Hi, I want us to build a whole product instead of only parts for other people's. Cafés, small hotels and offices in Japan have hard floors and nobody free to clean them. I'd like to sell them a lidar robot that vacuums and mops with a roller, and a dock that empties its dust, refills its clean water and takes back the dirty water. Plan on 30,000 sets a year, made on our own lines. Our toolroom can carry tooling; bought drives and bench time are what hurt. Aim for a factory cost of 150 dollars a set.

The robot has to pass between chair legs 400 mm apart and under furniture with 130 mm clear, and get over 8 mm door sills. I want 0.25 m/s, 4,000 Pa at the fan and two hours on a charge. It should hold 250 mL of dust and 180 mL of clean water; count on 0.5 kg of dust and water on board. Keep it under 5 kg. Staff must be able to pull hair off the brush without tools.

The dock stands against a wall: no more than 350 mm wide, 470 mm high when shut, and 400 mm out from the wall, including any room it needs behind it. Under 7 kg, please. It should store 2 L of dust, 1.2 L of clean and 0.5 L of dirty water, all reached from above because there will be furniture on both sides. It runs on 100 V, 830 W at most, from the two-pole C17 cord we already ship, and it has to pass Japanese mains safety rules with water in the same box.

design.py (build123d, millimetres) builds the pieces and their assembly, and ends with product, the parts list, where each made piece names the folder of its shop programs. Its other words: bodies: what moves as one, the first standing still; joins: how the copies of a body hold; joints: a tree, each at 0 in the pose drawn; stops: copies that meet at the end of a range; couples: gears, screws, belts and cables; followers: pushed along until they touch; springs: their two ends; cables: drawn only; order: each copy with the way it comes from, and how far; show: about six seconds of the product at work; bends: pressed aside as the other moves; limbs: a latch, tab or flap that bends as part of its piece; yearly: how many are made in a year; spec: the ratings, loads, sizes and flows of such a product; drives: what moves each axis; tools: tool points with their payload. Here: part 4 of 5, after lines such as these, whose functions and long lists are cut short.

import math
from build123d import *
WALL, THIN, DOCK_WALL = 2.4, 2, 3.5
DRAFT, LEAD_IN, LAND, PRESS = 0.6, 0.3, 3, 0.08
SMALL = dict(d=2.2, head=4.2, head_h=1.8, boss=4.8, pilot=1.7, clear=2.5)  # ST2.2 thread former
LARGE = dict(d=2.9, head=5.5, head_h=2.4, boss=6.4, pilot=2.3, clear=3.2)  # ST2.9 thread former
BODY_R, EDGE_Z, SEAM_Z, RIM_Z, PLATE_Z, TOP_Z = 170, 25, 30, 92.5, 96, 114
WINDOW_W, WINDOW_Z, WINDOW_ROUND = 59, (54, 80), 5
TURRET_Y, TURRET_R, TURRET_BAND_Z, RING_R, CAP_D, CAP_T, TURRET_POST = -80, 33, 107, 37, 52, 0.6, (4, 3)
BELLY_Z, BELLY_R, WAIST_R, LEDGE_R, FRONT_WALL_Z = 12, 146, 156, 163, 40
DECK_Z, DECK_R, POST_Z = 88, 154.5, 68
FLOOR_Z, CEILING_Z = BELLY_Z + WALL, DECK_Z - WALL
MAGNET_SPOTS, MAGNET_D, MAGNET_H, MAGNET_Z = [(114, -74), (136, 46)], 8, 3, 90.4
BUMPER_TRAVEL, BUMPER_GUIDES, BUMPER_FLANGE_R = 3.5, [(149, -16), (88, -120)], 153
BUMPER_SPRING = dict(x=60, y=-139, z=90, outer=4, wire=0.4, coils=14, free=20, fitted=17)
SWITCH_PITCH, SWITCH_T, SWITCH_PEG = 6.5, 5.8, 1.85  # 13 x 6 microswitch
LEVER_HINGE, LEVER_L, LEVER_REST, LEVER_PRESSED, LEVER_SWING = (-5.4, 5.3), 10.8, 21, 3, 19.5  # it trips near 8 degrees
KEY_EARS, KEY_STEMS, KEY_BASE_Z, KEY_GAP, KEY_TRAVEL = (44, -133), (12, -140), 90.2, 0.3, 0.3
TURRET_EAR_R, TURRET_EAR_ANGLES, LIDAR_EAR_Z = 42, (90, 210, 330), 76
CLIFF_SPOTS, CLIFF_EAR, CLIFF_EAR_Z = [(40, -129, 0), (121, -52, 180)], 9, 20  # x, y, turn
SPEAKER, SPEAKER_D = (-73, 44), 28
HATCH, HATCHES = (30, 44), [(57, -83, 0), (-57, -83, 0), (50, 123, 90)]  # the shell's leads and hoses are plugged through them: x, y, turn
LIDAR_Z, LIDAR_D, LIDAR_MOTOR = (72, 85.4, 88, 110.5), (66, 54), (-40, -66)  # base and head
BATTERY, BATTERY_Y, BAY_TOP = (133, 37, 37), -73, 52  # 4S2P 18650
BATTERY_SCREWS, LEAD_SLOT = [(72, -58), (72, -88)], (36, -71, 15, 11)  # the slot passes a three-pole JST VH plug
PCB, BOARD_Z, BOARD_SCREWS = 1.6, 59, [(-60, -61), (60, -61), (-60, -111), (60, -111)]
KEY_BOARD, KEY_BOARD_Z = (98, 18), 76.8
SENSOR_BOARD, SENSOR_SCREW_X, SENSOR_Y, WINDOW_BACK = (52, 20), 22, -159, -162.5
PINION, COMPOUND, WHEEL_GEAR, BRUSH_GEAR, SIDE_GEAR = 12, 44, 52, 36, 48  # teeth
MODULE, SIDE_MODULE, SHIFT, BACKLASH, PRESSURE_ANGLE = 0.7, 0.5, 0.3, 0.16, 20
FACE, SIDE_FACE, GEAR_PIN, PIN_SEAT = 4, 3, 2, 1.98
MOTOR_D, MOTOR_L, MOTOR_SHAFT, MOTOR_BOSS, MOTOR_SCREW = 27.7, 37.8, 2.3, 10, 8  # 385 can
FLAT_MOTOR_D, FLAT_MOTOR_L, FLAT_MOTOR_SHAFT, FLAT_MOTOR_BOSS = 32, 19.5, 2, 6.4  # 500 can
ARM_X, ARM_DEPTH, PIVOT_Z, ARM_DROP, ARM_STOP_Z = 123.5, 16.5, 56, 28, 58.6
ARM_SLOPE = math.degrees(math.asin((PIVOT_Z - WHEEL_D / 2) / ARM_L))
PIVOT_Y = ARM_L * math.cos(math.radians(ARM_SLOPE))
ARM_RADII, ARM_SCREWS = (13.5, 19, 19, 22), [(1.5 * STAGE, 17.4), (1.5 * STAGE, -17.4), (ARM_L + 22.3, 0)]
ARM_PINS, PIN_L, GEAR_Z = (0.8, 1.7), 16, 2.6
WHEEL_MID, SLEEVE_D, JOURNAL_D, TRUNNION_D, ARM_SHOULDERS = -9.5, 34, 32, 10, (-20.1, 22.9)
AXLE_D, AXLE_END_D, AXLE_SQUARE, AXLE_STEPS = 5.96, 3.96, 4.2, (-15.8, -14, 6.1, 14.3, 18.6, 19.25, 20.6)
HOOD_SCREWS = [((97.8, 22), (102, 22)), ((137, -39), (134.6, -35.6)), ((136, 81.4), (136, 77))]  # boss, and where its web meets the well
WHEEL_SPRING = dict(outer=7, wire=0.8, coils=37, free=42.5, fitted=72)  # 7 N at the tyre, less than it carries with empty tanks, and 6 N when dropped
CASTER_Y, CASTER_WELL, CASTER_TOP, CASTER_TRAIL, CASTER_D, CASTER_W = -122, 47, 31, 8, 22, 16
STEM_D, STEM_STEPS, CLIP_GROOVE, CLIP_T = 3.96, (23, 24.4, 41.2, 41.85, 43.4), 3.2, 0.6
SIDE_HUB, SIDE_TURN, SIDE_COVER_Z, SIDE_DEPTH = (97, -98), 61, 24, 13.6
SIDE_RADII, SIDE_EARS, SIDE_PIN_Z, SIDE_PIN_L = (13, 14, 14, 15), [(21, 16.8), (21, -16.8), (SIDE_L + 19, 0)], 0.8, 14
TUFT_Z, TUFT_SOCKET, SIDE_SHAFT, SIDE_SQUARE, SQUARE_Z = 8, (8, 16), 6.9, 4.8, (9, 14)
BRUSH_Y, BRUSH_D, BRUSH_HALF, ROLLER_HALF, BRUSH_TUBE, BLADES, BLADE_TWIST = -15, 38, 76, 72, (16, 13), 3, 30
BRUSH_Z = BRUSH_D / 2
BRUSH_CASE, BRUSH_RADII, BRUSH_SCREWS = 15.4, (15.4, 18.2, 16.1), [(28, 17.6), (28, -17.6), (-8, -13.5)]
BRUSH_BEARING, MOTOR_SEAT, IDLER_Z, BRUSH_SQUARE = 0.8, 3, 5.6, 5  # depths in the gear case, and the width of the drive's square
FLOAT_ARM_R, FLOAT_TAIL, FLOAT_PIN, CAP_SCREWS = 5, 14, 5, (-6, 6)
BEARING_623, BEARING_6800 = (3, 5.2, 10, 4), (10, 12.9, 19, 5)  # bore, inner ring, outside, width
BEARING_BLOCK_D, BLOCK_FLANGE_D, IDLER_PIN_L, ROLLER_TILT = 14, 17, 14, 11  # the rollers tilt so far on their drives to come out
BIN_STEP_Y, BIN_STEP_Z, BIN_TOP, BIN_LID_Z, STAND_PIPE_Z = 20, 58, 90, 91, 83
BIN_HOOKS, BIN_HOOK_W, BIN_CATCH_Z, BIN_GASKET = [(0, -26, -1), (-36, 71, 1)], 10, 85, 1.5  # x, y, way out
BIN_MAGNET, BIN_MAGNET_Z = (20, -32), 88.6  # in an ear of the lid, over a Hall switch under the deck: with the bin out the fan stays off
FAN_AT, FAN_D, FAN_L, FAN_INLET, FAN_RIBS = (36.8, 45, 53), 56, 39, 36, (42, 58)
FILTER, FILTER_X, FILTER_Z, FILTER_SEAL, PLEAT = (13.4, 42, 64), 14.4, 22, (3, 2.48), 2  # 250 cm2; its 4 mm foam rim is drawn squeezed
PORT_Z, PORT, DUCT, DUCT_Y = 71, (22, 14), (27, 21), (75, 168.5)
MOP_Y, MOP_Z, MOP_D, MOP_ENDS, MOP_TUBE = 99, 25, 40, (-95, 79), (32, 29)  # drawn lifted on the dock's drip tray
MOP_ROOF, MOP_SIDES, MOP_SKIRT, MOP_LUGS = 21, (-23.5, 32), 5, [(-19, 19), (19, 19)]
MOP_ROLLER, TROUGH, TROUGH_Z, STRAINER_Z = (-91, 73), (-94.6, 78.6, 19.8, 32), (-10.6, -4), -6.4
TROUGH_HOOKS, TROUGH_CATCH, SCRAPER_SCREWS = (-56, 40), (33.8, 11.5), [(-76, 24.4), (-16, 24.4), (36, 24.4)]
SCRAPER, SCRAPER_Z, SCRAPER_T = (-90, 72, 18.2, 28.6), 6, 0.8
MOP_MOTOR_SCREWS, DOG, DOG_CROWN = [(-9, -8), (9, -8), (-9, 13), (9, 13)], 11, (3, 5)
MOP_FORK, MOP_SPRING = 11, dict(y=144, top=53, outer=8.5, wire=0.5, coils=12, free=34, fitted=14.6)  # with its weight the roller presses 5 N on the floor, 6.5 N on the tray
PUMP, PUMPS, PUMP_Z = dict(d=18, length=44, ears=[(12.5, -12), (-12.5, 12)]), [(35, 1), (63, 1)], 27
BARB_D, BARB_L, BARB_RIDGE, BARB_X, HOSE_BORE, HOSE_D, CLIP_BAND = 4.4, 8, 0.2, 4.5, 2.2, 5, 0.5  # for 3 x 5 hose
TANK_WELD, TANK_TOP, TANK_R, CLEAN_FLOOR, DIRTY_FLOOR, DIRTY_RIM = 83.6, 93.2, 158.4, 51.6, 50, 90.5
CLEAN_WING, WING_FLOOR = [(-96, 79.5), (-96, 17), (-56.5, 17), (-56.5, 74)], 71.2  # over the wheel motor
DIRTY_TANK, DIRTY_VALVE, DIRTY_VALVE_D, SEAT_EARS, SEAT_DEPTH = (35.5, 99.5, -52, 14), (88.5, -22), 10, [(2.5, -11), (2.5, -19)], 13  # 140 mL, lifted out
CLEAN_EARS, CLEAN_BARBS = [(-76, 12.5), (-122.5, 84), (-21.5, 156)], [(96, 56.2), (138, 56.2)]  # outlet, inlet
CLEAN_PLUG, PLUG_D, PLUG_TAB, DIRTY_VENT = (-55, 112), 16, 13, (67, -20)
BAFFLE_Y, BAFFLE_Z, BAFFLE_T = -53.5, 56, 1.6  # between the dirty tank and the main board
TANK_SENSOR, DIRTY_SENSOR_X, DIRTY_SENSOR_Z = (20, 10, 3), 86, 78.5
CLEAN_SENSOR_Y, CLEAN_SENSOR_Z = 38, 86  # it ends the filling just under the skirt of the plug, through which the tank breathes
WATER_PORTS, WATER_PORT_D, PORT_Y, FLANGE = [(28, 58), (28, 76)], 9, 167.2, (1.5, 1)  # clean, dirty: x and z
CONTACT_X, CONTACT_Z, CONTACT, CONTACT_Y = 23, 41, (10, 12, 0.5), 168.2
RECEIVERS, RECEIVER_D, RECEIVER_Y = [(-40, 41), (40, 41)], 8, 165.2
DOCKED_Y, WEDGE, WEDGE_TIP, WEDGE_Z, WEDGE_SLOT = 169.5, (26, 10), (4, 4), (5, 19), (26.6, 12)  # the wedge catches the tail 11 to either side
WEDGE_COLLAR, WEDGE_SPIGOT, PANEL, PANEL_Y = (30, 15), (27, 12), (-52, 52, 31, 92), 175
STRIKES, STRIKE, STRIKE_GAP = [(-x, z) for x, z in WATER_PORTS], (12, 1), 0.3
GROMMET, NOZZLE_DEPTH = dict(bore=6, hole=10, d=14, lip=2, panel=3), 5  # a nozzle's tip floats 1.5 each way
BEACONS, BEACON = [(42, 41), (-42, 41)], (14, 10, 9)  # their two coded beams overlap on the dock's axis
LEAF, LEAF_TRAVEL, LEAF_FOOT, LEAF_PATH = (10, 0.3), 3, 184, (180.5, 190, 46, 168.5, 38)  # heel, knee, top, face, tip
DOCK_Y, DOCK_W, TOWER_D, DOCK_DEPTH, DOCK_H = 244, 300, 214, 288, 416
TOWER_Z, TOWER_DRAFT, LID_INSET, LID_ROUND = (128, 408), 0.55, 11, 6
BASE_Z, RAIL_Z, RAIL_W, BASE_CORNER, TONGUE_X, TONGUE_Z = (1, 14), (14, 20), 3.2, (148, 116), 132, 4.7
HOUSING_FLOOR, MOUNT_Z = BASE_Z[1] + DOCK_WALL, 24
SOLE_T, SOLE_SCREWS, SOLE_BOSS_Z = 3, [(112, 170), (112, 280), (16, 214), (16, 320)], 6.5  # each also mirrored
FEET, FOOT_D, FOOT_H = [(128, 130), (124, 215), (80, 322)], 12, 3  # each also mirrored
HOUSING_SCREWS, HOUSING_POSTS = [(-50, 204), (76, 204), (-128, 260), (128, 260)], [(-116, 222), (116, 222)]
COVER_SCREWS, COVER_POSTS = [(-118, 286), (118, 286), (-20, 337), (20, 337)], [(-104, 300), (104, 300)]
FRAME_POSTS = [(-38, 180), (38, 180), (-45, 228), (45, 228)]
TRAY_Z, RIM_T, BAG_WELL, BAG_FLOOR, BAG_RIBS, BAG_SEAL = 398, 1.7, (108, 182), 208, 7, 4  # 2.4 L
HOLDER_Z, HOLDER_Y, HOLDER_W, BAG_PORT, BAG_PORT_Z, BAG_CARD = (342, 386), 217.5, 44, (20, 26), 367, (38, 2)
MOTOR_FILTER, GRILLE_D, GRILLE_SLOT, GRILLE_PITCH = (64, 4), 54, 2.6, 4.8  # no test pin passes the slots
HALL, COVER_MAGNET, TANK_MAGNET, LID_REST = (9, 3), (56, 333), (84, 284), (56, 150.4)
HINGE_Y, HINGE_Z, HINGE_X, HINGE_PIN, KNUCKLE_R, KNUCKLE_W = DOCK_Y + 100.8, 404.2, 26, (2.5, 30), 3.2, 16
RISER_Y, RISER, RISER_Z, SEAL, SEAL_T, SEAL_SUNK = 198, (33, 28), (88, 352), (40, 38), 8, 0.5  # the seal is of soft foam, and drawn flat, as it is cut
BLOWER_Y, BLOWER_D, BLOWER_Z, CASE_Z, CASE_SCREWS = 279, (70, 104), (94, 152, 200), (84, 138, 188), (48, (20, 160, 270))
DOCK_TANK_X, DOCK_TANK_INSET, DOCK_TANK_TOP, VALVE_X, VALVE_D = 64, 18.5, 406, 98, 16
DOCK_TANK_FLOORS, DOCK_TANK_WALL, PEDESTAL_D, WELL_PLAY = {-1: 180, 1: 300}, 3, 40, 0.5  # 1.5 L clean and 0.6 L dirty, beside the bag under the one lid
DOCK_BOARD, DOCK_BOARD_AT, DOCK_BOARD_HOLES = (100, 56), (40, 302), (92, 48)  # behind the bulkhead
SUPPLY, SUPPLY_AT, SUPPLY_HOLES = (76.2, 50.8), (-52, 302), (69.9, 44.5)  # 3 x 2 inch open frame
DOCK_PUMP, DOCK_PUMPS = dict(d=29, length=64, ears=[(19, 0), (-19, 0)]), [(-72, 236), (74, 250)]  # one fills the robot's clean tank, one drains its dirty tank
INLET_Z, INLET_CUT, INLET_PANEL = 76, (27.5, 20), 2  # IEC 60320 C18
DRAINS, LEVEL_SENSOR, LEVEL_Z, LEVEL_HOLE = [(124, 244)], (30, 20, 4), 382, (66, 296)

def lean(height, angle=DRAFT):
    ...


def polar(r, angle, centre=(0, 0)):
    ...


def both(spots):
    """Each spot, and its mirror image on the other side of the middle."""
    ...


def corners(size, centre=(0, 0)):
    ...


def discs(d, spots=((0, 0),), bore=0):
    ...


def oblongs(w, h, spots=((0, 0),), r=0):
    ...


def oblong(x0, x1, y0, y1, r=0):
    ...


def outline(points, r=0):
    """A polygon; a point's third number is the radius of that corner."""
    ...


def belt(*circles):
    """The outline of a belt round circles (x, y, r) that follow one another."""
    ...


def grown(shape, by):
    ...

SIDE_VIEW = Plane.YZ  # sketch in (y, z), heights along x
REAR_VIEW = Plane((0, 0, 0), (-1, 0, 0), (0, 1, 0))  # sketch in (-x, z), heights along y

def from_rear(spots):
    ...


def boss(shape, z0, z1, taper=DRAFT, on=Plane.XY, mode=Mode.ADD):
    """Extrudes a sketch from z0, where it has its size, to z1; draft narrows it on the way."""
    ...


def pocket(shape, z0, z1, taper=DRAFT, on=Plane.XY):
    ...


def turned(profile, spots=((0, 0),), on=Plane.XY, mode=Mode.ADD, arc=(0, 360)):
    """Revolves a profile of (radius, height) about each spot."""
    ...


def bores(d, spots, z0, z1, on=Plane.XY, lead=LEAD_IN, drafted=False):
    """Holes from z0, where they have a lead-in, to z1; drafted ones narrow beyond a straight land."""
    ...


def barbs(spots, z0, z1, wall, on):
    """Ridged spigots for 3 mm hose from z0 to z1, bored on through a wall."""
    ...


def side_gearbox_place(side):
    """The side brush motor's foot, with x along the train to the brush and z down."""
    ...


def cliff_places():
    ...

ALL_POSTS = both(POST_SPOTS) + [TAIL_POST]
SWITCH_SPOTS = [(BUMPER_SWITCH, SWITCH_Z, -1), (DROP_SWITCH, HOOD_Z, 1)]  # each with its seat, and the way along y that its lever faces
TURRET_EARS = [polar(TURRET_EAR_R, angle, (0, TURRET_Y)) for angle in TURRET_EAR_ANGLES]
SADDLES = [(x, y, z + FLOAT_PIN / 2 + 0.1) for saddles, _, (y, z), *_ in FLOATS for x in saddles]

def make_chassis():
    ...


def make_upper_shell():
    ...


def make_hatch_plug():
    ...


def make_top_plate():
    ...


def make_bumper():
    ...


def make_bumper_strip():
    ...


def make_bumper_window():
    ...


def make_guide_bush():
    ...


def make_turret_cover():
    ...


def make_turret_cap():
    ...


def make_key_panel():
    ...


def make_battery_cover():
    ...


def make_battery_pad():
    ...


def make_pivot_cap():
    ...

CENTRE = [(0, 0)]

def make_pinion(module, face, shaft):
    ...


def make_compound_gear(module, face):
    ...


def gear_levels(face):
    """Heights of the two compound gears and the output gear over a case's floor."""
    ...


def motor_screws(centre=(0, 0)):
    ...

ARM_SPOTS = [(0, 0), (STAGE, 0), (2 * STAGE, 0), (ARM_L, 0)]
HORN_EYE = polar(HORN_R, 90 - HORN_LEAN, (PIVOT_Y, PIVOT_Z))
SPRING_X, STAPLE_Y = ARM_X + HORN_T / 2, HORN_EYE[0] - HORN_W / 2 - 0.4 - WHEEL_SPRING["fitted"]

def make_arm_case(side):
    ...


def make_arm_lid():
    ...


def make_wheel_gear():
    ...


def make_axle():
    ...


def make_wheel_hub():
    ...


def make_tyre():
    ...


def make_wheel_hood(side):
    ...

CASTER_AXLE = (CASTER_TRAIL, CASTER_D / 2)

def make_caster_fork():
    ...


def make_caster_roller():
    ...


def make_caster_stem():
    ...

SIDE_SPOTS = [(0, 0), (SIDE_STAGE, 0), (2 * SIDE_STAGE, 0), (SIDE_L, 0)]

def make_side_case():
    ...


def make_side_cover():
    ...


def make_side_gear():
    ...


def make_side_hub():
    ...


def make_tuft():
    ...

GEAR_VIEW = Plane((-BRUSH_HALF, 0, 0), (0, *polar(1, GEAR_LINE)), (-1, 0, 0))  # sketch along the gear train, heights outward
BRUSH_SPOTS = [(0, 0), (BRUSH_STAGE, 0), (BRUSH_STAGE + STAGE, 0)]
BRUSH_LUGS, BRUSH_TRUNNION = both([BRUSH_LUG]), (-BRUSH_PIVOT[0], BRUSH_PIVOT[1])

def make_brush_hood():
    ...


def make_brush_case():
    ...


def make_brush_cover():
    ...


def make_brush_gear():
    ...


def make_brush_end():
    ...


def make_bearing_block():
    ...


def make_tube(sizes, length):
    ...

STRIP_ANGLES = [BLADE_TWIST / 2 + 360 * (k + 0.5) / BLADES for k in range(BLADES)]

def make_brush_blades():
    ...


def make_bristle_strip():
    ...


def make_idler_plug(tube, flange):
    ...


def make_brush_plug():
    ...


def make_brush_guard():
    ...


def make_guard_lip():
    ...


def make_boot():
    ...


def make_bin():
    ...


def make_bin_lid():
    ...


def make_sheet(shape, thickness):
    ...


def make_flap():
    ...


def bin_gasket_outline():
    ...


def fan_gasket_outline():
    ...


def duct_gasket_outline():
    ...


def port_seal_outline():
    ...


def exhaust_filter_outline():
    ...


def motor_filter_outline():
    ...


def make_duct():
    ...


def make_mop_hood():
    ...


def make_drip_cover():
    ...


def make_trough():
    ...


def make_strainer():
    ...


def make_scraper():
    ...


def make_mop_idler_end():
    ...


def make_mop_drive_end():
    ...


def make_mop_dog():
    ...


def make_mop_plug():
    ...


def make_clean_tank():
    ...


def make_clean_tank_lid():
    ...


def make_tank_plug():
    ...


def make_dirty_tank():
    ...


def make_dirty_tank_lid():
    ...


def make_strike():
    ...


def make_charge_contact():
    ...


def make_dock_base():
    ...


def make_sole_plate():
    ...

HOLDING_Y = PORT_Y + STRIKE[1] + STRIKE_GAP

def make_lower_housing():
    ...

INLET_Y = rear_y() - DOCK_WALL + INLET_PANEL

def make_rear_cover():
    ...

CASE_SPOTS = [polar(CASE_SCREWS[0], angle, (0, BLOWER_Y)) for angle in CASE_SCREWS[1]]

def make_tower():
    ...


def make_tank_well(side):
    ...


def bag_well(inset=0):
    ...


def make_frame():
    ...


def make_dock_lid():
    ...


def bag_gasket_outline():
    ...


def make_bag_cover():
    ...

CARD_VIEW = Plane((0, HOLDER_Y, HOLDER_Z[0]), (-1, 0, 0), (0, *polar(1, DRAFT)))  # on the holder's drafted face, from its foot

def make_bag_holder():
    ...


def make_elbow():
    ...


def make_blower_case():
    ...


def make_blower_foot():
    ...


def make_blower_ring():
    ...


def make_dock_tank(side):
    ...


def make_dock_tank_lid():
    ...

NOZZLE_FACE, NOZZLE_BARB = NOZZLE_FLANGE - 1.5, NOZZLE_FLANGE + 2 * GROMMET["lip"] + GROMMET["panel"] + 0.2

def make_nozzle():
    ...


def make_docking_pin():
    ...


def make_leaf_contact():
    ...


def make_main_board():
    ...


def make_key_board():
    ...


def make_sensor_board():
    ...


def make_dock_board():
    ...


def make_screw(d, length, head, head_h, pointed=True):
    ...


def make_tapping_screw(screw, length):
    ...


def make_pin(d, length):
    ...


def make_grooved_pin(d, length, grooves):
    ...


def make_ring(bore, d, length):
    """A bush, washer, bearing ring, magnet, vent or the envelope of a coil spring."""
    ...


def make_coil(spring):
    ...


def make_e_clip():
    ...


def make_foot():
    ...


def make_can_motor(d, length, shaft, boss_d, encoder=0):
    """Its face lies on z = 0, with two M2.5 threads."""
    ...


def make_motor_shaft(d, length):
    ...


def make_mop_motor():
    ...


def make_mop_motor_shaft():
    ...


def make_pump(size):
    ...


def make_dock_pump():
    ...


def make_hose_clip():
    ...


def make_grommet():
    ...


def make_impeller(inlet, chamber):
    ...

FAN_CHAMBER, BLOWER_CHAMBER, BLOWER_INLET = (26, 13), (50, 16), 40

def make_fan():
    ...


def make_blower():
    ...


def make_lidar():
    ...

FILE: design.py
def make_lidar_head():
    foot, _, neck, top = LIDAR_Z
    with BuildPart() as head:
        turned([(0, foot + 3.1), (15, foot + 3.1), (15, neck), (LIDAR_D[1] / 2, neck), (LIDAR_D[1] / 2, top, 2), (0, top)])
        bores(7, both([(9, (PLATE_Z + TURRET_BAND_Z) / 2)]), -LIDAR_D[1] / 2, 5 - LIDAR_D[1] / 2, REAR_VIEW, lead=0)  # laser and camera
    return head.part


def make_battery():
    length, width, height = BATTERY
    with BuildPart() as battery:
        boss(oblong(-width / 2, width / 2, 0, height, 9), -length / 2, length / 2, 0, SIDE_VIEW)
    return battery.part


def make_cliff_sensor():
    floor, ear = WALL, CLIFF_EAR_Z - BELLY_Z
    with BuildPart() as sensor:
        boss(oblongs(16, 5, r=2), 0.4, floor, 0)
        boss(oblongs(18, 8, r=1), floor, ear + THIN, 0)
        boss(belt((0, 0, 2.6), (0, CLIFF_EAR, 2.6)), ear, ear + THIN, 0)
        bores(SMALL["clear"], [(0, CLIFF_EAR)], ear, ear + THIN, lead=0)
    return sensor.part


def make_speaker():
    with BuildPart() as speaker:
        turned([(0, 1.6), (SPEAKER_D / 2 - 2.5, 0), (SPEAKER_D / 2, 0), (SPEAKER_D / 2, 2), (8, 3), (8, 5), (0, 5)])
    return speaker.part


def make_microswitch():
    with BuildPart() as switch:
        boss(oblong(-6.4, 6.4, -1.5, 5) + oblong(-6.2, -4.6, 5, 6.2), 0, SWITCH_T, 0)
        boss(oblongs(0.9, 3.5, [(x, -3.25) for x in (-5.08, 0, 5.08)]), 2.7, 3.1, 0)
        bores(2, both([(SWITCH_PITCH / 2, 0)]), 0, SWITCH_T, lead=0)
        pocket(oblong(-6.4, -4.6, 5, 6.2), 0.8, SWITCH_T - 0.8, 0)
        bores(0.54, [LEVER_HINGE], 0, SWITCH_T, lead=0)
    return switch.part


def make_switch_lever():
    with BuildPart() as lever:  # about its hinge
        boss(oblong(0, LEVER_L, -0.2, 0), 1, SWITCH_T - 1, 0)
        boss(discs(0.5), 0, SWITCH_T, 0)
    return lever.part


def make_key_switch():
    with BuildPart() as switch:
        boss(oblongs(6, 6), 0, 3.5, 0)
        bores(3.54, CENTRE, 3.5, 2, lead=0)
    return switch.part


def make_key_button():
    with BuildPart() as button:
        boss(discs(3.5), 2 + KEY_TRAVEL, 5, 0)
    return button.part


def make_filter():
    thick, width, height = FILTER
    with BuildPart() as pleats:
        boss(oblong(-width / 2, width / 2, 0, height), 0, thick, 0, SIDE_VIEW)
        with BuildPart():  # the rim lies on the bin's drafted wall
            boss(oblong(-width / 2, width / 2, 0, height) - grown(oblong(-width / 2, width / 2, 0, height), -FILTER_SEAL[0]), thick, thick + 4, 0, SIDE_VIEW)
            face = thick + FILTER_SEAL[1]
            boss(outline(from_rear([(0, 0), (face, 0), (face + lean(height), height), (0, height)])), -width, width, 0, REAR_VIEW, Mode.INTERSECT)
        pocket(oblongs(PLEAT / 2, height - 6, [(PLEAT * (k + 0.5), height / 2) for k in range(-9, 9)]), 0, thick - 1.4, 0, SIDE_VIEW)
    return pleats.part


def make_bag():
    foot, top, (card, thick), rear = BAG_FLOOR + BAG_RIBS, TRAY_Z - 7, BAG_CARD, HOLDER_Y + 5
    shape = bag_well(DOCK_WALL + 1) - oblong(-HOLDER_W / 2 - 0.8, HOLDER_W / 2 + 0.8, 0, rear, 2)
    port = [(0, BAG_PORT_Z - HOLDER_Z[0])]
    with BuildPart() as bag:  # drawn as it fills the well, round the riser
        boss(shape, top, foot)
        pocket(grown(shape, -0.6), top - 0.6, foot + 0.6)
        # the card is high on its side; a pull on the tab draws its shutter over the mouth, and then lifts the bag
        boss(oblong(-card / 2, card / 2, WALL + 0.1, TRAY_Z - 1 - HOLDER_Z[0], 2) - oblongs(22, 6, [(0, top - HOLDER_Z[0] - 1)], 2.5), 0.02, thick, 0, CARD_VIEW)
        boss(oblongs(BAG_PORT[0] + 6, BAG_PORT[1] + 6, port, 9), thick, 7, 0, CARD_VIEW)
        pocket(oblongs(*BAG_PORT, port, 6), 0, 7, 0, CARD_VIEW)
    return bag.part


def make_port_valve():
    r, (rim, thick), bore = WATER_PORT_D / 2 - 0.03, FLANGE, BARB_D / 2 + 0.1
    with BuildPart() as valve:  # the flange's back lies on z = 0; the mouth is a cone
        turned([(r - 0.5, thick), (r + rim, thick), (r + rim, 0), (r, 0), (r, -9), (0, -9), (0, -NOZZLE_DEPTH - 1), (bore, -NOZZLE_DEPTH - 1), (bore, -1)])
        barbs(CENTRE, -9, -9 - BARB_L, 9 - NOZZLE_DEPTH, Plane.XY)
    return valve.part


def make_receiver():
    r, (rim, thick) = RECEIVER_D / 2 - 0.03, FLANGE
    with BuildPart() as receiver:  # the flange's back lies on z = 0
        turned([(0, thick), (r + rim, thick, 0.6), (r + rim, 0), (r, 0), (r, -10), (0, -10)])
    return receiver.part


def make_beacon():
    (width, height, depth), (rim, thick) = BEACON, FLANGE
    with BuildPart() as beacon:  # the flange's back lies on z = 0
        boss(oblongs(width + 2 * rim, height + 2 * rim, r=2 + rim), 0, -thick, 0)
        boss(oblongs(width, height, r=2), 0, depth, 0)
    return beacon.part


def make_tank_valve(d, floor):
    r = d / 2
    with BuildPart() as valve:  # the tank's underside lies on z = 0
        turned([(2, floor + 1.5), (r + 3, floor + 1.5), (r + 3, floor), (r, floor), (r, -r - 1), (r - 1, -r - 2), (2, -r - 2)])
    return valve.part


SEAT_BARBS = both([(3.6, 3.4 - SEAT_DEPTH)])


def make_tank_seat():
    r = DIRTY_VALVE_D / 2
    with BuildPart() as seat:  # under the robot's dirty tank, whose underside lies on z = 0
        boss(discs(2 * r + 5), -0.5, -SEAT_DEPTH, 0)
        boss(oblong(-6.5, 6.5, 0, r + 3), 6.8 - SEAT_DEPTH, -SEAT_DEPTH, 0)
        boss(belt((0, 0, r), *[(*ear, 2.8) for ear in SEAT_EARS]), THIN - SEAT_DEPTH, -SEAT_DEPTH, 0)
        bores(2 * r + 0.1, CENTRE, -0.5, 1.6 - SEAT_DEPTH, lead=1)
        barbs(SEAT_BARBS, r + 3, r + 3 + BARB_L, r + 1, REAR_VIEW)
        bores(SMALL["clear"], SEAT_EARS, THIN - SEAT_DEPTH, -SEAT_DEPTH, lead=0)
    return seat.part


def snaps(half, panel, width):
    """Two wedges on a body of this half width, that catch behind a panel."""
    for side in (1, -1):
        boss(outline([(side * (half - 0.6), panel - 0.15), (side * (half + 0.7), panel - 0.15), (side * (half - 0.6), panel - 7)]), -width / 2, width / 2, 0, Plane.XZ)


def make_level_sensor(size):
    with BuildPart() as sensor:
        boss(oblongs(*size[:2], r=2), 0, size[2], 0)
    return sensor.part


def make_valve_seat():
    r = VALVE_D / 2
    with BuildPart() as seat:
        turned([(r + 0.8, 0), (r + 7, 0), (r + 7, -1.5), (r + 2.5, -1.5), (r + 2.5, -13), (0, -13), (0, -10.5), (r + 0.05, -10.5), (r + 0.05, -1)])
        barbs(CENTRE, -13, -13 - BARB_L, 2.5, Plane.XY)
        snaps(r + 2.5, -1.5 - DOCK_WALL, 5)
    return seat.part

def make_mains_inlet():
    width, height = INLET_CUT
    with BuildPart() as inlet:  # the flange's back lies on z = 0
        boss(oblongs(width + 3.5, height + 4, r=2), 0, 3, 0)
        boss(oblongs(width - 0.2, height - 0.2, r=1.2), 0, -17, 0)
        snaps(width / 2, -INLET_PANEL, 8)
        pocket(outline([(-12.3, -8.3), (12.3, -8.3), (12.3, 3.3), (7.3, 8.3), (-7.3, 8.3), (-12.3, 3.3)]), 3, -13.5, 0)
        boss(oblongs(2, 4, both([(7, -2)])), -13.5, 1.5, 0)
        boss(oblongs(0.8, 4.8, both([(7, -2)])), -17, -25, 0)
    return inlet.part


def make_supply():
    with BuildPart() as supply:
        extrude(oblongs(*SUPPLY) - discs(3.2, corners(SUPPLY_HOLES)), PCB)
        boss(oblongs(21, 26, [(8, 2)]), PCB, 25, 0)  # transformer
        boss(discs(13, [(-12, 10)]) + discs(8, [(24, 9), (24, -9)]) + oblongs(10, 12, [(-20, -10)]), PCB, 20, 0)  # capacitors and choke
        boss(oblongs(6, 12, both([(SUPPLY[0] / 2 - 3.5, 0)])), PCB, 11, 0)  # plugs
    return supply.part


# Where things go. Of most pairs, the first copy is on the robot's left (+x).

SIDES, SIDE_NAMES = (1, -1), ("left", "right")
OVER = Rot(X=180)


def at(spots, z=0, frame=Location(), turn=Location()):
    return [frame * Pos(*spot, z) * turn for spot in spots]


def within(frames, spots, z=0, turn=Location()):
    return [place for frame in frames for place in at(spots, z, frame, turn)]


def facing(origin, way, x=None):
    return Plane(origin, x or ((0, 1, 0) if way[0] else (-1, 0, 0)), way).location


def placed(piece, places):
    return [place * piece for place in places]


def switch_place(side, spot, z, way):
    """A microswitch on its side, its lever facing that way along y and pointing outboard."""
    return Plane((side * spot[0], spot[1], z + SWITCH_T * (side * way < 0)), (side, 0, 0), (0, 0, side * way)).location


ARMS = [facing((side * ARM_X, PIVOT_Y, PIVOT_Z), (side, 0, 0), (0, *polar(1, 180 + ARM_SLOPE))) for side in SIDES]
SIDE_BOXES = [side_gearbox_place(side) for side in SIDES]
SIDE_PARK = 8 * 360 / SIDE_GEAR  # the side brushes park with their tufts under the body
SIDE_HUBS = [Location((side * SIDE_HUB[0], SIDE_HUB[1], 0), 45 + side * (45 + SIDE_TURN - SIDE_PARK)) for side in SIDES]
CASTER, TURRET, BRUSH, MOP, BLOWER = Pos(0, CASTER_Y), Pos(0, TURRET_Y), Pos(0, BRUSH_Y, BRUSH_Z), Pos(0, MOP_Y, MOP_Z), Pos(0, BLOWER_Y)
BRUSH_BOX, BRUSH_ROLL, MOP_ROLL = BRUSH * GEAR_VIEW.location, BRUSH * SIDE_VIEW.location, MOP * SIDE_VIEW.location
MOTORS = [*ARMS, BRUSH_BOX * Pos(*BRUSH_SPOTS[2], MOTOR_SEAT)]
ARM_LEVELS, SIDE_LEVELS = gear_levels(FACE), gear_levels(SIDE_FACE)
SWITCHES = [switch_place(side, *spot) for spot in SWITCH_SPOTS for side in SIDES]
LEVERS = [place * Location(LEVER_HINGE, LEVER_REST) for place in SWITCHES]
PUMP_PLACES, DOCK_PUMP_PLACES = at(PUMPS, PUMP_Z, MOP), at(DOCK_PUMPS, MOUNT_Z)
PORT_PLACES, STRIKE_PLACES = [[facing((x, PORT_Y, z), (0, 1, 0)) for x, z in spots] for spots in (WATER_PORTS, STRIKES)]
RECEIVER_PLACES, BEACON_PLACES = [[facing((x, y, z), (0, 1, 0)) for x, z in spots] for spots, y in ((RECEIVERS, RECEIVER_Y), (BEACONS, PANEL_Y))]
SENSOR_PLACE = facing((0, SENSOR_Y + PCB, sum(WINDOW_Z) / 2), (0, -1, 0), (1, 0, 0))
FAN_PLACE, BLOWER_PLACE = facing(FAN_AT, (1, 0, 0)), BLOWER * Pos(Z=BLOWER_Z[2]) * OVER
VALVES = [Pos(side * VALVE_X, DOCK_Y, floor) for side, floor in DOCK_TANK_FLOORS.items()]
TANK_LIDS = [Pos(0, DOCK_Y) * Rot(Z=90 - 90 * side) * Pos(0, -DOCK_Y) for side in DOCK_TANK_FLOORS]
BLOCKS = [BRUSH_ROLL * Pos(Z=ROLLER_HALF + THIN + 1), MOP_ROLL * Pos(Z=MOP_ROLLER[0] - THIN - 1) * OVER]
LEVEL_PLACE = facing((DOCK_TANK_X - WELL_PLAY - DOCK_WALL + lean(TRAY_Z - DOCK_WALL - LEVEL_Z), DOCK_Y, LEVEL_Z), (-math.cos(math.radians(DRAFT)), 0, -math.sin(math.radians(DRAFT))))
TANK_SENSORS = [facing((CLEAN_WING[0][0] + lean(CLEAN_SENSOR_Z - TANK_WELD), CLEAN_SENSOR_Y, CLEAN_SENSOR_Z), (-1, 0, lean(1))),
                facing((DIRTY_SENSOR_X, BAFFLE_Y - BAFFLE_T / 2 - lean(DIRTY_SENSOR_Z - BAFFLE_Z), DIRTY_SENSOR_Z), (0, -1, -lean(1)))]
TANK_SEAT = Pos(*DIRTY_VALVE, DIRTY_FLOOR)
HALL_PLACES = [Pos(*TANK_MAGNET, DOCK_TANK_FLOORS[1] - WELL_PLAY - DOCK_WALL) * OVER, Pos(*COVER_MAGNET, TRAY_Z - DOCK_WALL) * OVER, Pos(*BIN_MAGNET, CEILING_Z) * OVER]
DOCK_MAGNETS = within(STRIKE_PLACES, CENTRE, HOLDING_Y - PORT_Y) + [Pos(*TANK_MAGNET, DOCK_TANK_FLOORS[1]), Pos(*COVER_MAGNET, TRAY_Z)]
DOCK_BARBS = {  # the root of each, pointing along it, and the copy that it is on
    "clean seat": (VALVES[0] * Pos(Z=-13) * OVER, "Valve seat-1"),
    "dirty seat": (VALVES[1] * Pos(Z=-13) * OVER, "Dirty valve seat-1"),
    **{f"{use} nozzle": (place * Pos(Z=NOZZLE_BARB), f"Nozzle-{k}") for k, (use, place) in enumerate(zip(("clean", "dirty"), PORT_PLACES), 1)},
    **{f"{use} pump {way}": (place * Pos(math.copysign(BARB_X, place.position.X) * side, 0, DOCK_PUMP["length"]), f"Dock pump-{k}")
       for k, (use, place) in enumerate(zip(("clean", "dirty"), DOCK_PUMP_PLACES), 1) for way, side in (("seat", 1), ("nozzle", -1))}}

SCREWS = {
    "Small screw": {
        "left arm": at(ARM_SCREWS, ARM_DEPTH + THIN, ARMS[0]),
        "right arm": at(ARM_SCREWS, ARM_DEPTH + THIN, ARMS[1]),
        "side hubs": within(SIDE_HUBS, CENTRE, SQUARE_Z[0] - 1.6, OVER),
        "brush case": at(BRUSH_LUGS, -BRUSH_HALF - THIN, BRUSH_ROLL, OVER),
        "brush cover": at(BRUSH_SCREWS, BRUSH_CASE + THIN, BRUSH_BOX),
        "brush end": at(BRUSH_LUGS, BRUSH_HALF + THIN, BRUSH_ROLL),
        "scraper": at(SCRAPER_SCREWS, SCRAPER_Z - SCRAPER_T, MOP, OVER),
        "mop idler end": at(MOP_LUGS, MOP_ENDS[0] - THIN, MOP_ROLL, OVER),
        "mop drive end": at(MOP_LUGS, MOP_ENDS[1] + THIN, MOP_ROLL),
        "mop pumps": within(PUMP_PLACES, PUMP["ears"], THIN),
        "pivot caps": [Pos(x, y + along, z + THIN) for x, y, z in SADDLES for along in CAP_SCREWS],
        "cliff sensors": within(cliff_places(), [(0, CLIFF_EAR)], CLIFF_EAR_Z - BELLY_Z + THIN),
        "main board": at(BOARD_SCREWS, BOARD_Z + PCB),
        "battery cover": at(both(BATTERY_SCREWS), BELLY_Z, turn=OVER),
        "lidar": at(TURRET_EARS, LIDAR_EAR_Z - THIN, turn=OVER),
        "turret": at(TURRET_EARS, DECK_Z + THIN),
        "key board": at(both([KEY_EARS]), KEY_BOARD_Z, turn=OVER),
        "key panel": at(both([KEY_EARS]), KEY_BASE_Z + 1.4),
        "clean tank": at(CLEAN_EARS, TANK_WELD, turn=OVER),
        "tank seat": at(SEAT_EARS, THIN - SEAT_DEPTH, TANK_SEAT),
        "sensor board": at(both([(SENSOR_SCREW_X, 0)]), 0, SENSOR_PLACE, OVER),
        "leaves": at(both([(CONTACT_X, LEAF_FOOT)]), MOUNT_Z + LEAF[1]),
        "dock pumps": within(DOCK_PUMP_PLACES, DOCK_PUMP["ears"], THIN),
        "sole plate": at(both(SOLE_SCREWS), SOLE_BOSS_Z - THIN, turn=OVER),
        "dock board": at(corners(DOCK_BOARD_HOLES, DOCK_BOARD_AT), MOUNT_Z + PCB)},
    "Long screw": {
        "side gearboxes": within(SIDE_BOXES, SIDE_EARS, SIDE_DEPTH - THIN, OVER),
        "guide bushes": at(both(BUMPER_GUIDES), DECK_Z + THIN + 1.4)},
    "Large screw": {
        "hoods": at(both([spot for spot, _ in HOOD_SCREWS]), PIVOT_Z + WALL),
        "mop spring": [Pos(0, MOP_SPRING["y"], MOP_SPRING["top"] + 0.8)],
        "upper shell": at(ALL_POSTS, POST_Z - WALL, turn=OVER),
        "supply": at(corners(SUPPLY_HOLES, SUPPLY_AT), MOUNT_Z + PCB),
        "blower case": at(CASE_SPOTS, CASE_Z[1] + 3),
        "frame": at(FRAME_POSTS, BAG_FLOOR - 2 * DOCK_WALL, turn=OVER),
        "lower housing": at(HOUSING_POSTS, TOWER_Z[0] - DOCK_WALL, turn=OVER),
        "rear cover": at(COVER_POSTS, TOWER_Z[0] - DOCK_WALL, turn=OVER),
        "base": at(HOUSING_SCREWS + COVER_SCREWS, BASE_Z[1] - DOCK_WALL, turn=OVER)},
    # Screws into motors have a thread-locking patch
    "Motor screw": {motor: at(motor_screws(), THIN, place) for motor, place in zip(("left motor", "right motor", "brush motor", "left side motor", "right side motor"), MOTORS + SIDE_BOXES)},
    "Mop motor screw": {"mop motor": at(MOP_MOTOR_SCREWS, MOP_ENDS[1], MOP_ROLL, OVER)}}


def screw_places(piece):
    return [place for places in SCREWS[piece].values() for place in places]


def screws(*uses):
    """The names of the screws that fasten these things."""
    rows = {piece: [use for use, places in kinds.items() for _ in places] for piece, kinds in SCREWS.items()}
    return [f"{piece}-{k}" for piece, row in rows.items() for k, use in enumerate(row, 1) if use in uses]


if __name__ == "__main__":
    HERE = Location()
    assembly = Compound(children=[
        # the robot's shells
        HERE * make_chassis(),  # Chassis-1
        HERE * make_upper_shell(),  # Upper shell-1
        *placed(make_hatch_plug(), [Location((x, y, DECK_Z), turn) for x, y, turn in HATCHES]),  # Hatch plug
        HERE * make_top_plate(),  # Top plate-1
        *placed(make_ring(0, MAGNET_D, MAGNET_H), at(both(MAGNET_SPOTS), MAGNET_Z - MAGNET_H) + at(both(MAGNET_SPOTS), MAGNET_Z) + DOCK_MAGNETS + at([BIN_MAGNET], BIN_MAGNET_Z)),  # Magnet
        HERE * make_bumper(),  # Bumper-1
        HERE * make_bumper_strip(),  # Bumper strip-1
        HERE * make_bumper_window(),  # Bumper window-1
        *placed(make_guide_bush(), at(both(BUMPER_GUIDES), DECK_Z)),  # Guide bush
        *placed(make_coil(BUMPER_SPRING), [facing((side * BUMPER_SPRING["x"], BUMPER_SPRING["y"], BUMPER_SPRING["z"]), (0, 1, 0)) for side in SIDES]),  # Bumper spring
        TURRET * make_turret_cover(),  # Turret cover-1
        TURRET * Pos(Z=TOP_Z - CAP_T) * make_turret_cap(),  # Turret cap-1
        HERE * make_key_panel(),  # Key panel-1
        HERE * make_battery_cover(),  # Battery cover-1
        Pos(-14, BATTERY_Y, BAY_TOP - 1.5) * make_battery_pad(),  # Battery pad-1
        *placed(make_pivot_cap(), [Pos(*saddle) for saddle in SADDLES]),  # Pivot cap
        # its electrics
        Pos(0, BATTERY_Y, BELLY_Z + THIN) * make_battery(),  # Battery-1
        Pos(Z=BOARD_Z) * make_main_board(),  # Main board-1
        Pos(Z=KEY_BOARD_Z) * make_key_board(),  # Key board-1
        SENSOR_PLACE * make_sensor_board(),  # Sensor board-1
        *placed(make_key_switch(), at(both([KEY_STEMS]), KEY_BOARD_Z + PCB)),  # Key switch
        *placed(make_key_button(), at(both([KEY_STEMS]), KEY_BOARD_Z + PCB)),  # Key button
        *placed(make_microswitch(), SWITCHES),  # Microswitch
        *placed(make_switch_lever(), LEVERS),  # Switch lever
        HERE * make_lidar(),  # Lidar-1
        TURRET * make_lidar_head(),  # Lidar head-1
        *placed(make_cliff_sensor(), cliff_places()),  # Cliff sensor
        Pos(*SPEAKER, FLOOR_Z + 1) * make_speaker(),  # Speaker-1
        *placed(make_receiver(), RECEIVER_PLACES),  # Docking receiver
        *placed(make_charge_contact(), at(both([(CONTACT_X, CONTACT_Y)]), CONTACT_Z)),  # Charge contact
        *placed(make_strike(), STRIKE_PLACES),  # Strike
        # wheel arms
        HERE * make_wheel_hood(1),  # Left wheel hood-1
        HERE * make_wheel_hood(-1),  # Right wheel hood-1
        ARMS[0] * make_arm_case(1),  # Left arm case-1
        ARMS[1] * make_arm_case(-1),  # Right arm case-1
        *placed(make_arm_lid(), ARMS),  # Arm lid
        *placed(make_can_motor(MOTOR_D, MOTOR_L, MOTOR_SHAFT, MOTOR_BOSS, encoder=7), ARMS),  # Wheel motor
        *placed(make_motor_shaft(MOTOR_SHAFT, 12), ARMS),  # Wheel motor shaft
        *placed(make_pinion(MODULE, FACE, MOTOR_SHAFT), within(ARMS, CENTRE, GEAR_Z) + [MOTORS[2] * Pos(Z=12 - FACE - 1)]),  # Pinion
        *placed(make_compound_gear(MODULE, FACE), [arm * Pos(*spot, z) for arm in ARMS for spot, z in zip(ARM_SPOTS[1:3], ARM_LEVELS)] + at(BRUSH_SPOTS[1:2], IDLER_Z + 2 * FACE + 1, BRUSH_BOX, OVER)),  # Compound gear
        *placed(make_pin(GEAR_PIN, PIN_L), [arm * Pos(*spot, z) for arm in ARMS for spot, z in zip(ARM_SPOTS[1:3], ARM_PINS)] + at(BRUSH_SPOTS[1:2], BRUSH_BEARING, BRUSH_BOX)),  # Gear pin
        *placed(make_wheel_gear(), within(ARMS, ARM_SPOTS[3:])),  # Wheel gear
        *placed(make_axle(), within(ARMS, ARM_SPOTS[3:])),  # Axle
        *placed(make_ring(6, 10, 6), within(ARMS, ARM_SPOTS[3:])),  # Axle bush
        *placed(make_ring(4, 8, 4), within(ARMS, ARM_SPOTS[3:], ARM_DEPTH + THIN - 4)),  # End bush
        *placed(make_e_clip(), within(ARMS, ARM_SPOTS[3:], AXLE_STEPS[4]) + [CASTER * Pos(Z=STEM_STEPS[2])]),  # E-clip
        *placed(make_wheel_hub(), within(ARMS, ARM_SPOTS[3:], WHEEL_MID)),  # Wheel hub
        *placed(make_tyre(), within(ARMS, ARM_SPOTS[3:], WHEEL_MID)),  # Tyre
        *placed(make_coil(WHEEL_SPRING), [facing((side * SPRING_X, STAPLE_Y, HORN_EYE[1]), (0, 1, 0)) for side in SIDES]),  # Wheel spring
        # caster
        CASTER * make_caster_fork(),  # Caster fork-1
        CASTER * make_caster_stem(),  # Caster stem-1
        CASTER * facing((0, *CASTER_AXLE), (1, 0, 0)) * make_caster_roller(),  # Caster roller-1
        CASTER * facing((-11, *CASTER_AXLE), (1, 0, 0)) * make_grooved_pin(3, 22, (11, 22)),  # Caster pin-1
        # side brushes
        *placed(make_side_case(), SIDE_BOXES),  # Side gear case
        *placed(make_side_cover(), SIDE_BOXES),  # Side gear cover
        *placed(make_can_motor(FLAT_MOTOR_D, FLAT_MOTOR_L, FLAT_MOTOR_SHAFT, FLAT_MOTOR_BOSS), SIDE_BOXES),  # Side motor
        *placed(make_motor_shaft(FLAT_MOTOR_SHAFT, 8), SIDE_BOXES),  # Side motor shaft
        *placed(make_pinion(SIDE_MODULE, SIDE_FACE, FLAT_MOTOR_SHAFT), within(SIDE_BOXES, CENTRE, GEAR_Z)),  # Side pinion
        *placed(make_compound_gear(SIDE_MODULE, SIDE_FACE), [box * Pos(*spot, z) for box in SIDE_BOXES for spot, z in zip(SIDE_SPOTS[1:3], SIDE_LEVELS)]),  # Side compound gear
        *placed(make_pin(GEAR_PIN, SIDE_PIN_L), within(SIDE_BOXES, SIDE_SPOTS[1:3], SIDE_PIN_Z)),  # Side gear pin
        *placed(make_side_gear(), [box * Location(SIDE_SPOTS[3], side * SIDE_PARK) for box, side in zip(SIDE_BOXES, SIDES)]),  # Side output gear
        *placed(make_side_hub(), SIDE_HUBS),  # Side brush hub
        *placed(make_tuft(), [hub * Rot(Z=turn) for hub in SIDE_HUBS for turn in (0, 90)]),  # Side brush tuft
        # main brush
        BRUSH * make_brush_hood(),  # Brush hood-1
        BRUSH * make_brush_case(),  # Brush gear case-1
        BRUSH_BOX * make_brush_cover(),  # Brush gear cover-1
        BRUSH * make_brush_end(),  # Brush end plate-1
        BRUSH * make_brush_guard(),  # Brush guard-1
        BRUSH * make_guard_lip(),  # Guard lip-1
        BRUSH * make_boot(),  # Throat boot-1
        MOTORS[2] * make_can_motor(MOTOR_D, MOTOR_L, MOTOR_SHAFT, MOTOR_BOSS),  # Brush motor-1
        MOTORS[2] * make_motor_shaft(MOTOR_SHAFT, 12),  # Brush motor shaft-1
        BRUSH_BOX * make_brush_gear(),  # Brush gear-1
        BRUSH_BOX * Pos(Z=BRUSH_BEARING) * make_ring(BEARING_6800[1] + 0.1, *BEARING_6800[2:]),  # Drive bearing outer ring-1
        BRUSH_BOX * Pos(Z=BRUSH_BEARING) * make_ring(*BEARING_6800[:2], BEARING_6800[3]),  # Drive bearing inner ring-1
        BRUSH_ROLL * Pos(Z=-ROLLER_HALF) * make_tube(BRUSH_TUBE, 2 * ROLLER_HALF),  # Brush tube-1
        BRUSH_ROLL * make_brush_blades(),  # Brush blades-1
        *placed(make_bristle_strip(), [BRUSH_ROLL * Rot(Z=angle) for angle in STRIP_ANGLES]),  # Bristle strip
        BRUSH_BOX * Pos(Z=ROLLER_HALF - BRUSH_HALF) * make_brush_plug(),  # Brush drive plug-1
        BRUSH_ROLL * Pos(Z=ROLLER_HALF) * make_idler_plug(BRUSH_TUBE, 23),  # Brush idler plug-1
        *placed(make_bearing_block(), BLOCKS),  # Bearing block
        *placed(make_ring(BEARING_623[1] + 0.1, *BEARING_623[2:]), BLOCKS),  # Idler bearing outer ring
        *placed(make_ring(*BEARING_623[:2], BEARING_623[3]), BLOCKS),  # Idler bearing inner ring
        *placed(make_pin(3, IDLER_PIN_L), within(BLOCKS, CENTRE, BEARING_623[3] - IDLER_PIN_L)),  # Idler pin
        # air way
        HERE * make_bin(),  # Bin-1
        HERE * make_bin_lid(),  # Bin lid-1
        Pos(Z=BIN_LID_Z - BIN_GASKET) * make_sheet(bin_gasket_outline, BIN_GASKET),  # Bin gasket-1
        Pos(FILTER_X, FAN_AT[1], FILTER_Z) * make_filter(),  # Filter-1
        HERE * make_flap(),  # Bin flap-1
        FAN_PLACE * make_fan(),  # Fan-1
        FAN_PLACE * make_impeller(FAN_INLET, FAN_CHAMBER),  # Fan impeller-1
        FAN_PLACE * Pos(Z=1.5) * make_tube((FAN_D + 4, FAN_D), 24),  # Fan sleeve-1
        FAN_PLACE * Pos(Z=-6) * make_sheet(fan_gasket_outline, 6),  # Fan gasket-1
        HERE * make_duct(),  # Duct-1
        facing((0, DUCT_Y[0] - 4, PORT_Z), (0, 1, 0)) * make_sheet(duct_gasket_outline, 4),  # Duct gasket-1
        # mop and water
        MOP * make_mop_hood(),  # Mop hood-1
        MOP * make_drip_cover(),  # Drip cover-1
        MOP * make_trough(),  # Trough-1
        MOP * make_strainer(),  # Strainer-1
        MOP * Pos(Z=SCRAPER_Z - SCRAPER_T) * make_scraper(),  # Scraper-1
        MOP * make_mop_idler_end(),  # Mop idler end-1
        MOP * make_mop_drive_end(),  # Mop drive end-1
        MOP * make_mop_motor(),  # Mop motor-1
        MOP * make_mop_motor_shaft(),  # Mop motor shaft-1
        MOP_ROLL * Pos(Z=MOP_ENDS[1] + WALL - 14) * make_mop_dog(),  # Mop dog-1
        MOP_ROLL * Pos(Z=MOP_ROLLER[0]) * make_tube(MOP_TUBE, MOP_ROLLER[1] - MOP_ROLLER[0]),  # Mop tube-1
        MOP_ROLL * Pos(Z=MOP_ROLLER[0]) * make_tube((MOP_D, MOP_TUBE[0] + 0.05), MOP_ROLLER[1] - MOP_ROLLER[0]),  # Mop pile-1
        MOP_ROLL * Pos(Z=MOP_ROLLER[1]) * make_mop_plug(),  # Mop drive plug-1
        MOP_ROLL * Pos(Z=MOP_ROLLER[0]) * OVER * make_idler_plug(MOP_TUBE, 35),  # Mop idler plug-1
        Pos(0, MOP_SPRING["y"], MOP_SPRING["top"] - MOP_SPRING["fitted"]) * make_coil(MOP_SPRING),  # Mop spring-1
        Pos(0, MOP_SPRING["y"], MOP_SPRING["top"]) * make_ring(4.3, 9, 0.8),  # Washer-1
        *placed(make_pump(PUMP), PUMP_PLACES),  # Pump
        HERE * make_clean_tank(),  # Clean tank-1
        HERE * make_clean_tank_lid(),  # Clean tank lid-1
        Pos(*CLEAN_PLUG, TANK_TOP - 1.8) * make_tank_plug(),  # Tank plug-1
        HERE * make_dirty_tank(),  # Dirty tank-1
        HERE * make_dirty_tank_lid(),  # Dirty tank lid-1
        TANK_SEAT * make_tank_valve(DIRTY_VALVE_D, THIN),  # Dirty tank valve-1
        TANK_SEAT * make_tank_seat(),  # Dirty tank seat-1
        *placed(make_ring(0, 8, 0.3), [Pos(*CLEAN_PLUG, TANK_TOP - 0.2), Pos(*DIRTY_VENT, DIRTY_RIM + THIN)]),  # Tank vent
        *placed(make_level_sensor(TANK_SENSOR), TANK_SENSORS),  # Tank sensor
        *placed(make_port_valve(), PORT_PLACES),  # Port valve
        # dock
        HERE * make_dock_base(),  # Dock base-1
        *placed(make_foot(), at(both(FEET), FOOT_H)),  # Foot
        HERE * make_sole_plate(),  # Sole plate-1
        HERE * make_lower_housing(),  # Lower housing-1
        HERE * make_rear_cover(),  # Rear cover-1

        HERE * make_tower(),  # Tower-1
        HERE * make_frame(),  # Frame-1
        HERE * make_tank_well(-1),  # Clean tank well-1
        HERE * make_tank_well(1),  # Dirty tank well-1
        HERE * make_dock_lid(),  # Dock lid-1
        *placed(make_grooved_pin(*HINGE_PIN, (HINGE_PIN[1] / 3, 2 * HINGE_PIN[1] / 3)), [facing((side * HINGE_X - HINGE_PIN[1] / 2, HINGE_Y, HINGE_Z), (1, 0, 0)) for side in SIDES]),  # Hinge pin
        HERE * make_bag(),  # Dust bag-1
        HERE * make_bag_holder(),  # Bag holder-1
        BLOWER * Pos(Z=BAG_FLOOR) * make_sheet(motor_filter_outline, MOTOR_FILTER[1]),  # Motor filter-1
        HERE * make_bag_cover(),  # Bag cover-1
        Pos(Z=TRAY_Z - BAG_SEAL) * make_sheet(bag_gasket_outline, BAG_SEAL),  # Bag gasket-1
        HERE * make_elbow(),  # Elbow-1
        Pos(0, RISER_Y, RISER_Z[0]) * make_tube(RISER, RISER_Z[1] - RISER_Z[0]),  # Riser-1
        facing((0, PANEL_Y + SEAL_SUNK - SEAL_T, PORT_Z), (0, 1, 0)) * make_sheet(port_seal_outline, SEAL_T),  # Port seal-1
        BLOWER * make_blower_case(),  # Blower case-1
        BLOWER * make_blower_foot(),  # Blower foot-1
        BLOWER * make_blower_ring(),  # Blower ring-1
        BLOWER * Pos(Z=CASE_Z[0] + 3) * make_sheet(exhaust_filter_outline, 4),  # Exhaust filter-1
        BLOWER_PLACE * make_blower(),  # Blower-1
        BLOWER_PLACE * make_impeller(BLOWER_INLET, BLOWER_CHAMBER),  # Blower impeller-1
        HERE * make_dock_tank(-1),  # Dock clean tank-1
        HERE * make_dock_tank(1),  # Dock dirty tank-1
        *placed(make_dock_tank_lid(), TANK_LIDS),  # Dock tank lid
        *placed(make_tank_valve(VALVE_D, DOCK_TANK_WALL), VALVES),  # Tank valve
        VALVES[0] * make_valve_seat(),  # Valve seat-1
        VALVES[1] * make_valve_seat(),  # Dirty valve seat-1
        *placed(make_dock_pump(), DOCK_PUMP_PLACES),  # Dock pump
        *placed(make_hose_clip(), [place for place, _ in DOCK_BARBS.values()]),  # Hose clip
        *placed(make_grommet(), within(PORT_PLACES, CENTRE, PANEL_Y - PORT_Y)),  # Grommet
        *placed(make_nozzle(), PORT_PLACES),  # Nozzle
        facing((0, DOCKED_Y, CONTACT_Z), (0, -1, 0)) * make_docking_pin(),  # Docking pin-1
        *placed(make_leaf_contact(), at(both([(CONTACT_X, 0)]))),  # Leaf contact
        *placed(make_beacon(), BEACON_PLACES),  # Beacon
        LEVEL_PLACE * make_level_sensor(LEVEL_SENSOR),  # Level sensor-1
        *placed(make_ring(0, *HALL), HALL_PLACES),  # Hall switch
        Pos(*DOCK_BOARD_AT, MOUNT_Z) * make_dock_board(),  # Dock board-1
        Pos(*SUPPLY_AT, MOUNT_Z) * make_supply(),  # Power supply-1
        facing((0, INLET_Y, INLET_Z), (0, 1, 0)) * make_mains_inlet(),  # Mains inlet-1
        # screws
        *placed(make_tapping_screw(SMALL, 6.5), screw_places("Small screw")),  # Small screw
        *placed(make_tapping_screw(SMALL, 9.5), screw_places("Long screw")),  # Long screw
        *placed(make_tapping_screw(LARGE, 9.5), screw_places("Large screw")),  # Large screw
        *placed(make_screw(2.5, 5, 5, 2.1, pointed=False), screw_places("Motor screw")),  # Motor screw
        *placed(make_screw(3, 6, 5.6, 2.4, pointed=False), screw_places("Mop motor screw")),  # Mop motor screw
    ])


# The product

UP, DOWN, FRONT, REAR, LEFT, RIGHT = [0, 0, 1], [0, 0, -1], [0, -1, 0], [0, 1, 0], [1, 0, 0], [-1, 0, 0]
BLACK, WHITE, GREY = "#19191b plastic", "white plastic", "grey plastic"
MADE = {
    ("ABS", BLACK): ["Chassis", "Upper shell", "Left wheel hood", "Right wheel hood", "Brush hood", "Brush gear case", "Brush gear cover", "Brush end plate", "Brush guard", "Duct", "Mop hood",
                     "Drip cover", "Trough", "Mop drive end", "Side brush hub", "Dock base", "Frame", "Dock lid",
                     "Bag cover", "Bag holder", "Nozzle", "Docking pin", "Sole plate", "Clean tank well", "Dirty tank well"],
    ("ABS V0", BLACK): ["Battery cover", "Lower housing", "Rear cover", "Tower"],
    ("PA6-GF30 V0", BLACK): ["Blower case"],
    ("PA6-GF30", GREY): ["Left arm case", "Right arm case", "Arm lid"],
    ("PC-ABS", BLACK): ["Top plate", "Bumper", "Bumper strip", "Turret cover"],
    ("PC", "#060608 plastic"): ["Bumper window"],
    ("PC", "#55565a plastic"): ["Key panel"],
    ("PC", "clear"): ["Bin", "Bin lid"],
    ("ABS", GREY): ["Wheel hub", "Brush tube", "Brush drive plug", "Brush idler plug", "Bearing block", "Mop tube", "Mop drive plug", "Mop idler plug",
                    "Dirty tank", "Elbow", "Riser"],
    ("ABS", "#9cc4e4 plastic"): ["Clean tank", "Clean tank lid"],
    ("PP", WHITE): ["Dock clean tank", "Dock dirty tank", "Dock tank lid"],
    ("acetal (POM)", WHITE): ["Compound gear", "Side compound gear", "Guide bush", "Pivot cap", "Mop dog"],
    ("acetal (POM)", BLACK): ["Caster roller", "Side gear case", "Side gear cover", "Mop idler end"],
    ("PA6", "#e8dfc8 plastic"): ["Pinion", "Side pinion", "Wheel gear", "Side output gear", "Brush gear"],
    ("PA6", BLACK): ["Caster fork"],
    ("TPU", "black rubber"): ["Tyre"],
    ("TPE", "#e2661c plastic"): ["Brush blades"],
    ("rubber NBR", "black rubber"): ["Throat boot", "Bin flap", "Fan sleeve"],
    ("rubber EPDM", "black rubber"): ["Guard lip", "Tank plug", "Dirty tank lid", "Hatch plug", "Blower foot", "Blower ring"],
    ("foam", "black foam"): ["Battery pad", "Bin gasket", "Fan gasket", "Duct gasket", "Port seal", "Bag gasket", "Motor filter", "Exhaust filter"],
    ("cold-heading steel C10C", "nickel"): ["Axle", "Caster stem"],
    ("aluminium 5052-H32", "aluminium"): ["Turret cap"],
    ("steel DC01", "nickel"): ["Strike"],
    ("stainless steel 304", "stainless steel"): ["Scraper", "Mop spring"],
    ("brass C260", "nickel"): ["Charge contact"],
    ("phosphor bronze", "nickel"): ["Leaf contact"],
    ("spring steel", "steel"): ["Wheel spring", "Bumper spring"],
    ("FR4", "green circuit board"): ["Main board", "Key board", "Sensor board", "Dock board"]}
STANDARD = {  # the idler pins and their sealed bearings are stainless
    "Small screw": "TAPPING 2.2x6.5", "Long screw": "TAPPING 2.2x9.5", "Large screw": "TAPPING 2.9x9.5", "Motor screw": "ISO7045 M2.5x5", "Mop motor screw": "ISO7045 M3x6", "Washer": "ISO7089 M4",
    "Gear pin": "ISO2338 2x16", "Side gear pin": "ISO2338 2x14", "Idler pin": "ISO2338 3x14", "E-clip": "DIN6799 3.2", "Magnet": "MAGNET 8x3", "Foot": "FOOT 12x3",
    "Drive bearing outer ring": "BEARING 6800", "Drive bearing inner ring": "BEARING 6800", "Idler bearing outer ring": "BEARING 623", "Idler bearing inner ring": "BEARING 623"}
UNITS = {  # each piece's material, finish and grams
    "brushed DC motor 385 with Hall encoder, 12 V, 9500 rpm, knurled shaft": {"Wheel motor": ("steel", "zinc steel", 82), "Wheel motor shaft": ("steel", "steel", 0.48)},
    "small brushed DC motor 385, 12 V, 9500 rpm, knurled shaft": {"Brush motor": ("steel", "zinc steel", 75.2), "Brush motor shaft": ("steel", "steel", 0.48)},
    "flat brushed DC motor 500, 12 V, 9000 rpm, 1.5 W, knurled shaft": {"Side motor": ("steel", "zinc steel", 45), "Side motor shaft": ("steel", "steel", 0.27)},
    "sealed worm gear motor 12 V, 240 rpm, 0.2 N m, 10 W, 6 mm D shaft": {"Mop motor": ("steel", "zinc steel", 115), "Mop motor shaft": ("stainless steel", "steel", 5.6)},
    "brushless suction fan motor with driver, 14.4 V, 40 W, 5000 Pa at 34000 rpm": {"Fan": ("PBT, steel and copper", BLACK, 180), "Fan impeller": ("PBT", GREY, 8)},
    "vacuum motor 100 V, 800 W, with thermal cut-out": {"Blower": ("steel and copper", "zinc steel", 1380), "Blower impeller": ("aluminium", "aluminium", 50)},
    "360 degree triangulation lidar with motor, 5 V, 2 W": {"Lidar": ("ABS and circuit board", BLACK, 105), "Lidar head": ("ABS and optics", "#060608 plastic", 65)},
    "subminiature microswitch with lever, 13 x 6, 3 A": {"Microswitch": ("PBT", BLACK, 0.6), "Switch lever": ("stainless steel", "steel", 0.1)},
    "tactile switch 6 x 6 x 5, 1.6 N": {"Key switch": ("PA6", BLACK, 0.2), "Key button": ("PA6", BLACK, 0.03)},
    "lithium-ion pack 4S2P 18650, 14.4 V, 5200 mAh, with protection board, thermistor and JST VH pigtail": {"Battery": ("lithium-ion cells", "#2f9e55 plastic", 410)},
    "infrared cliff sensor module, 3.3 V": {"Cliff sensor": ("PC", "#060608 plastic", 2)},
    "infrared transceiver module 38 kHz, 3.3 V, flanged": {"Docking receiver": ("epoxy", "#060608 plastic", 0.9)},
    "infrared beacon module 940 nm with 38 kHz receiver, 5 V, flanged": {"Beacon": ("PC", "#060608 plastic", 2)},
    "capacitive liquid level sensor module, 5 V, through 12 mm": {"Level sensor": ("ABS", WHITE, 5)},
    "capacitive liquid level sensor module, 3.3 V, through 6 mm": {"Tank sensor": ("ABS", WHITE, 1.2)},
    "potted Hall switch module 9 mm, 5 V, either pole": {"Hall switch": ("epoxy", BLACK, 0.4)},
    "mylar voice speaker 28 mm, 8 ohm, 1 W": {"Speaker": ("steel", "zinc steel", 5.5)},
    "miniature diaphragm water pump 12 V, 2 W, EPDM valves, anti-siphon": {"Pump": ("PP and steel", WHITE, 38)},
    "diaphragm water pump 385, 24 V, 5 W, EPDM valves, anti-siphon": {"Dock pump": ("PP and steel", WHITE, 105)},
    "self-closing water port valve 9 mm, flanged, EPDM seal": {"Port valve": ("ABS", BLACK, 0.7)},
    "self-closing tank valve 16 mm, EPDM seal": {"Tank valve": ("PP", GREY, 2.8)},
    "snap-in tank valve seat 16 mm with EPDM seal and hose barb": {"Valve seat": ("PP", GREY, 2.8)},
    "snap-in self-closing tank valve seat 16 mm with non-return valve, EPDM seal and hose barb": {"Dirty valve seat": ("PP", GREY, 3)},
    "self-closing tank valve 10 mm, EPDM seal": {"Dirty tank valve": ("ABS", GREY, 1.1)},
    "self-closing tank valve seat 10 mm with EPDM seal and two hose barbs": {"Dirty tank seat": ("PP", GREY, 2)},
    "framed stainless mesh strainer strip 170 x 8.6, 0.4 mm mesh": {"Strainer": ("PP and stainless steel", "steel", 1.8)},
    "spring band hose clip for 5 mm hose": {"Hose clip": ("stainless spring steel", "steel", 0.25)},
    "EPDM grommet 6 x 10 for a 3 mm panel": {"Grommet": ("rubber EPDM", "black rubber", 0.6)},
    "self-adhesive vent membrane 8 mm": {"Tank vent": ("polyester fleece", "white fabric", 0.02)},
    "pleated HEPA filter 64 x 42 x 13 with pre-mesh and foam rim": {"Filter": ("paper", "white paper", 10)},
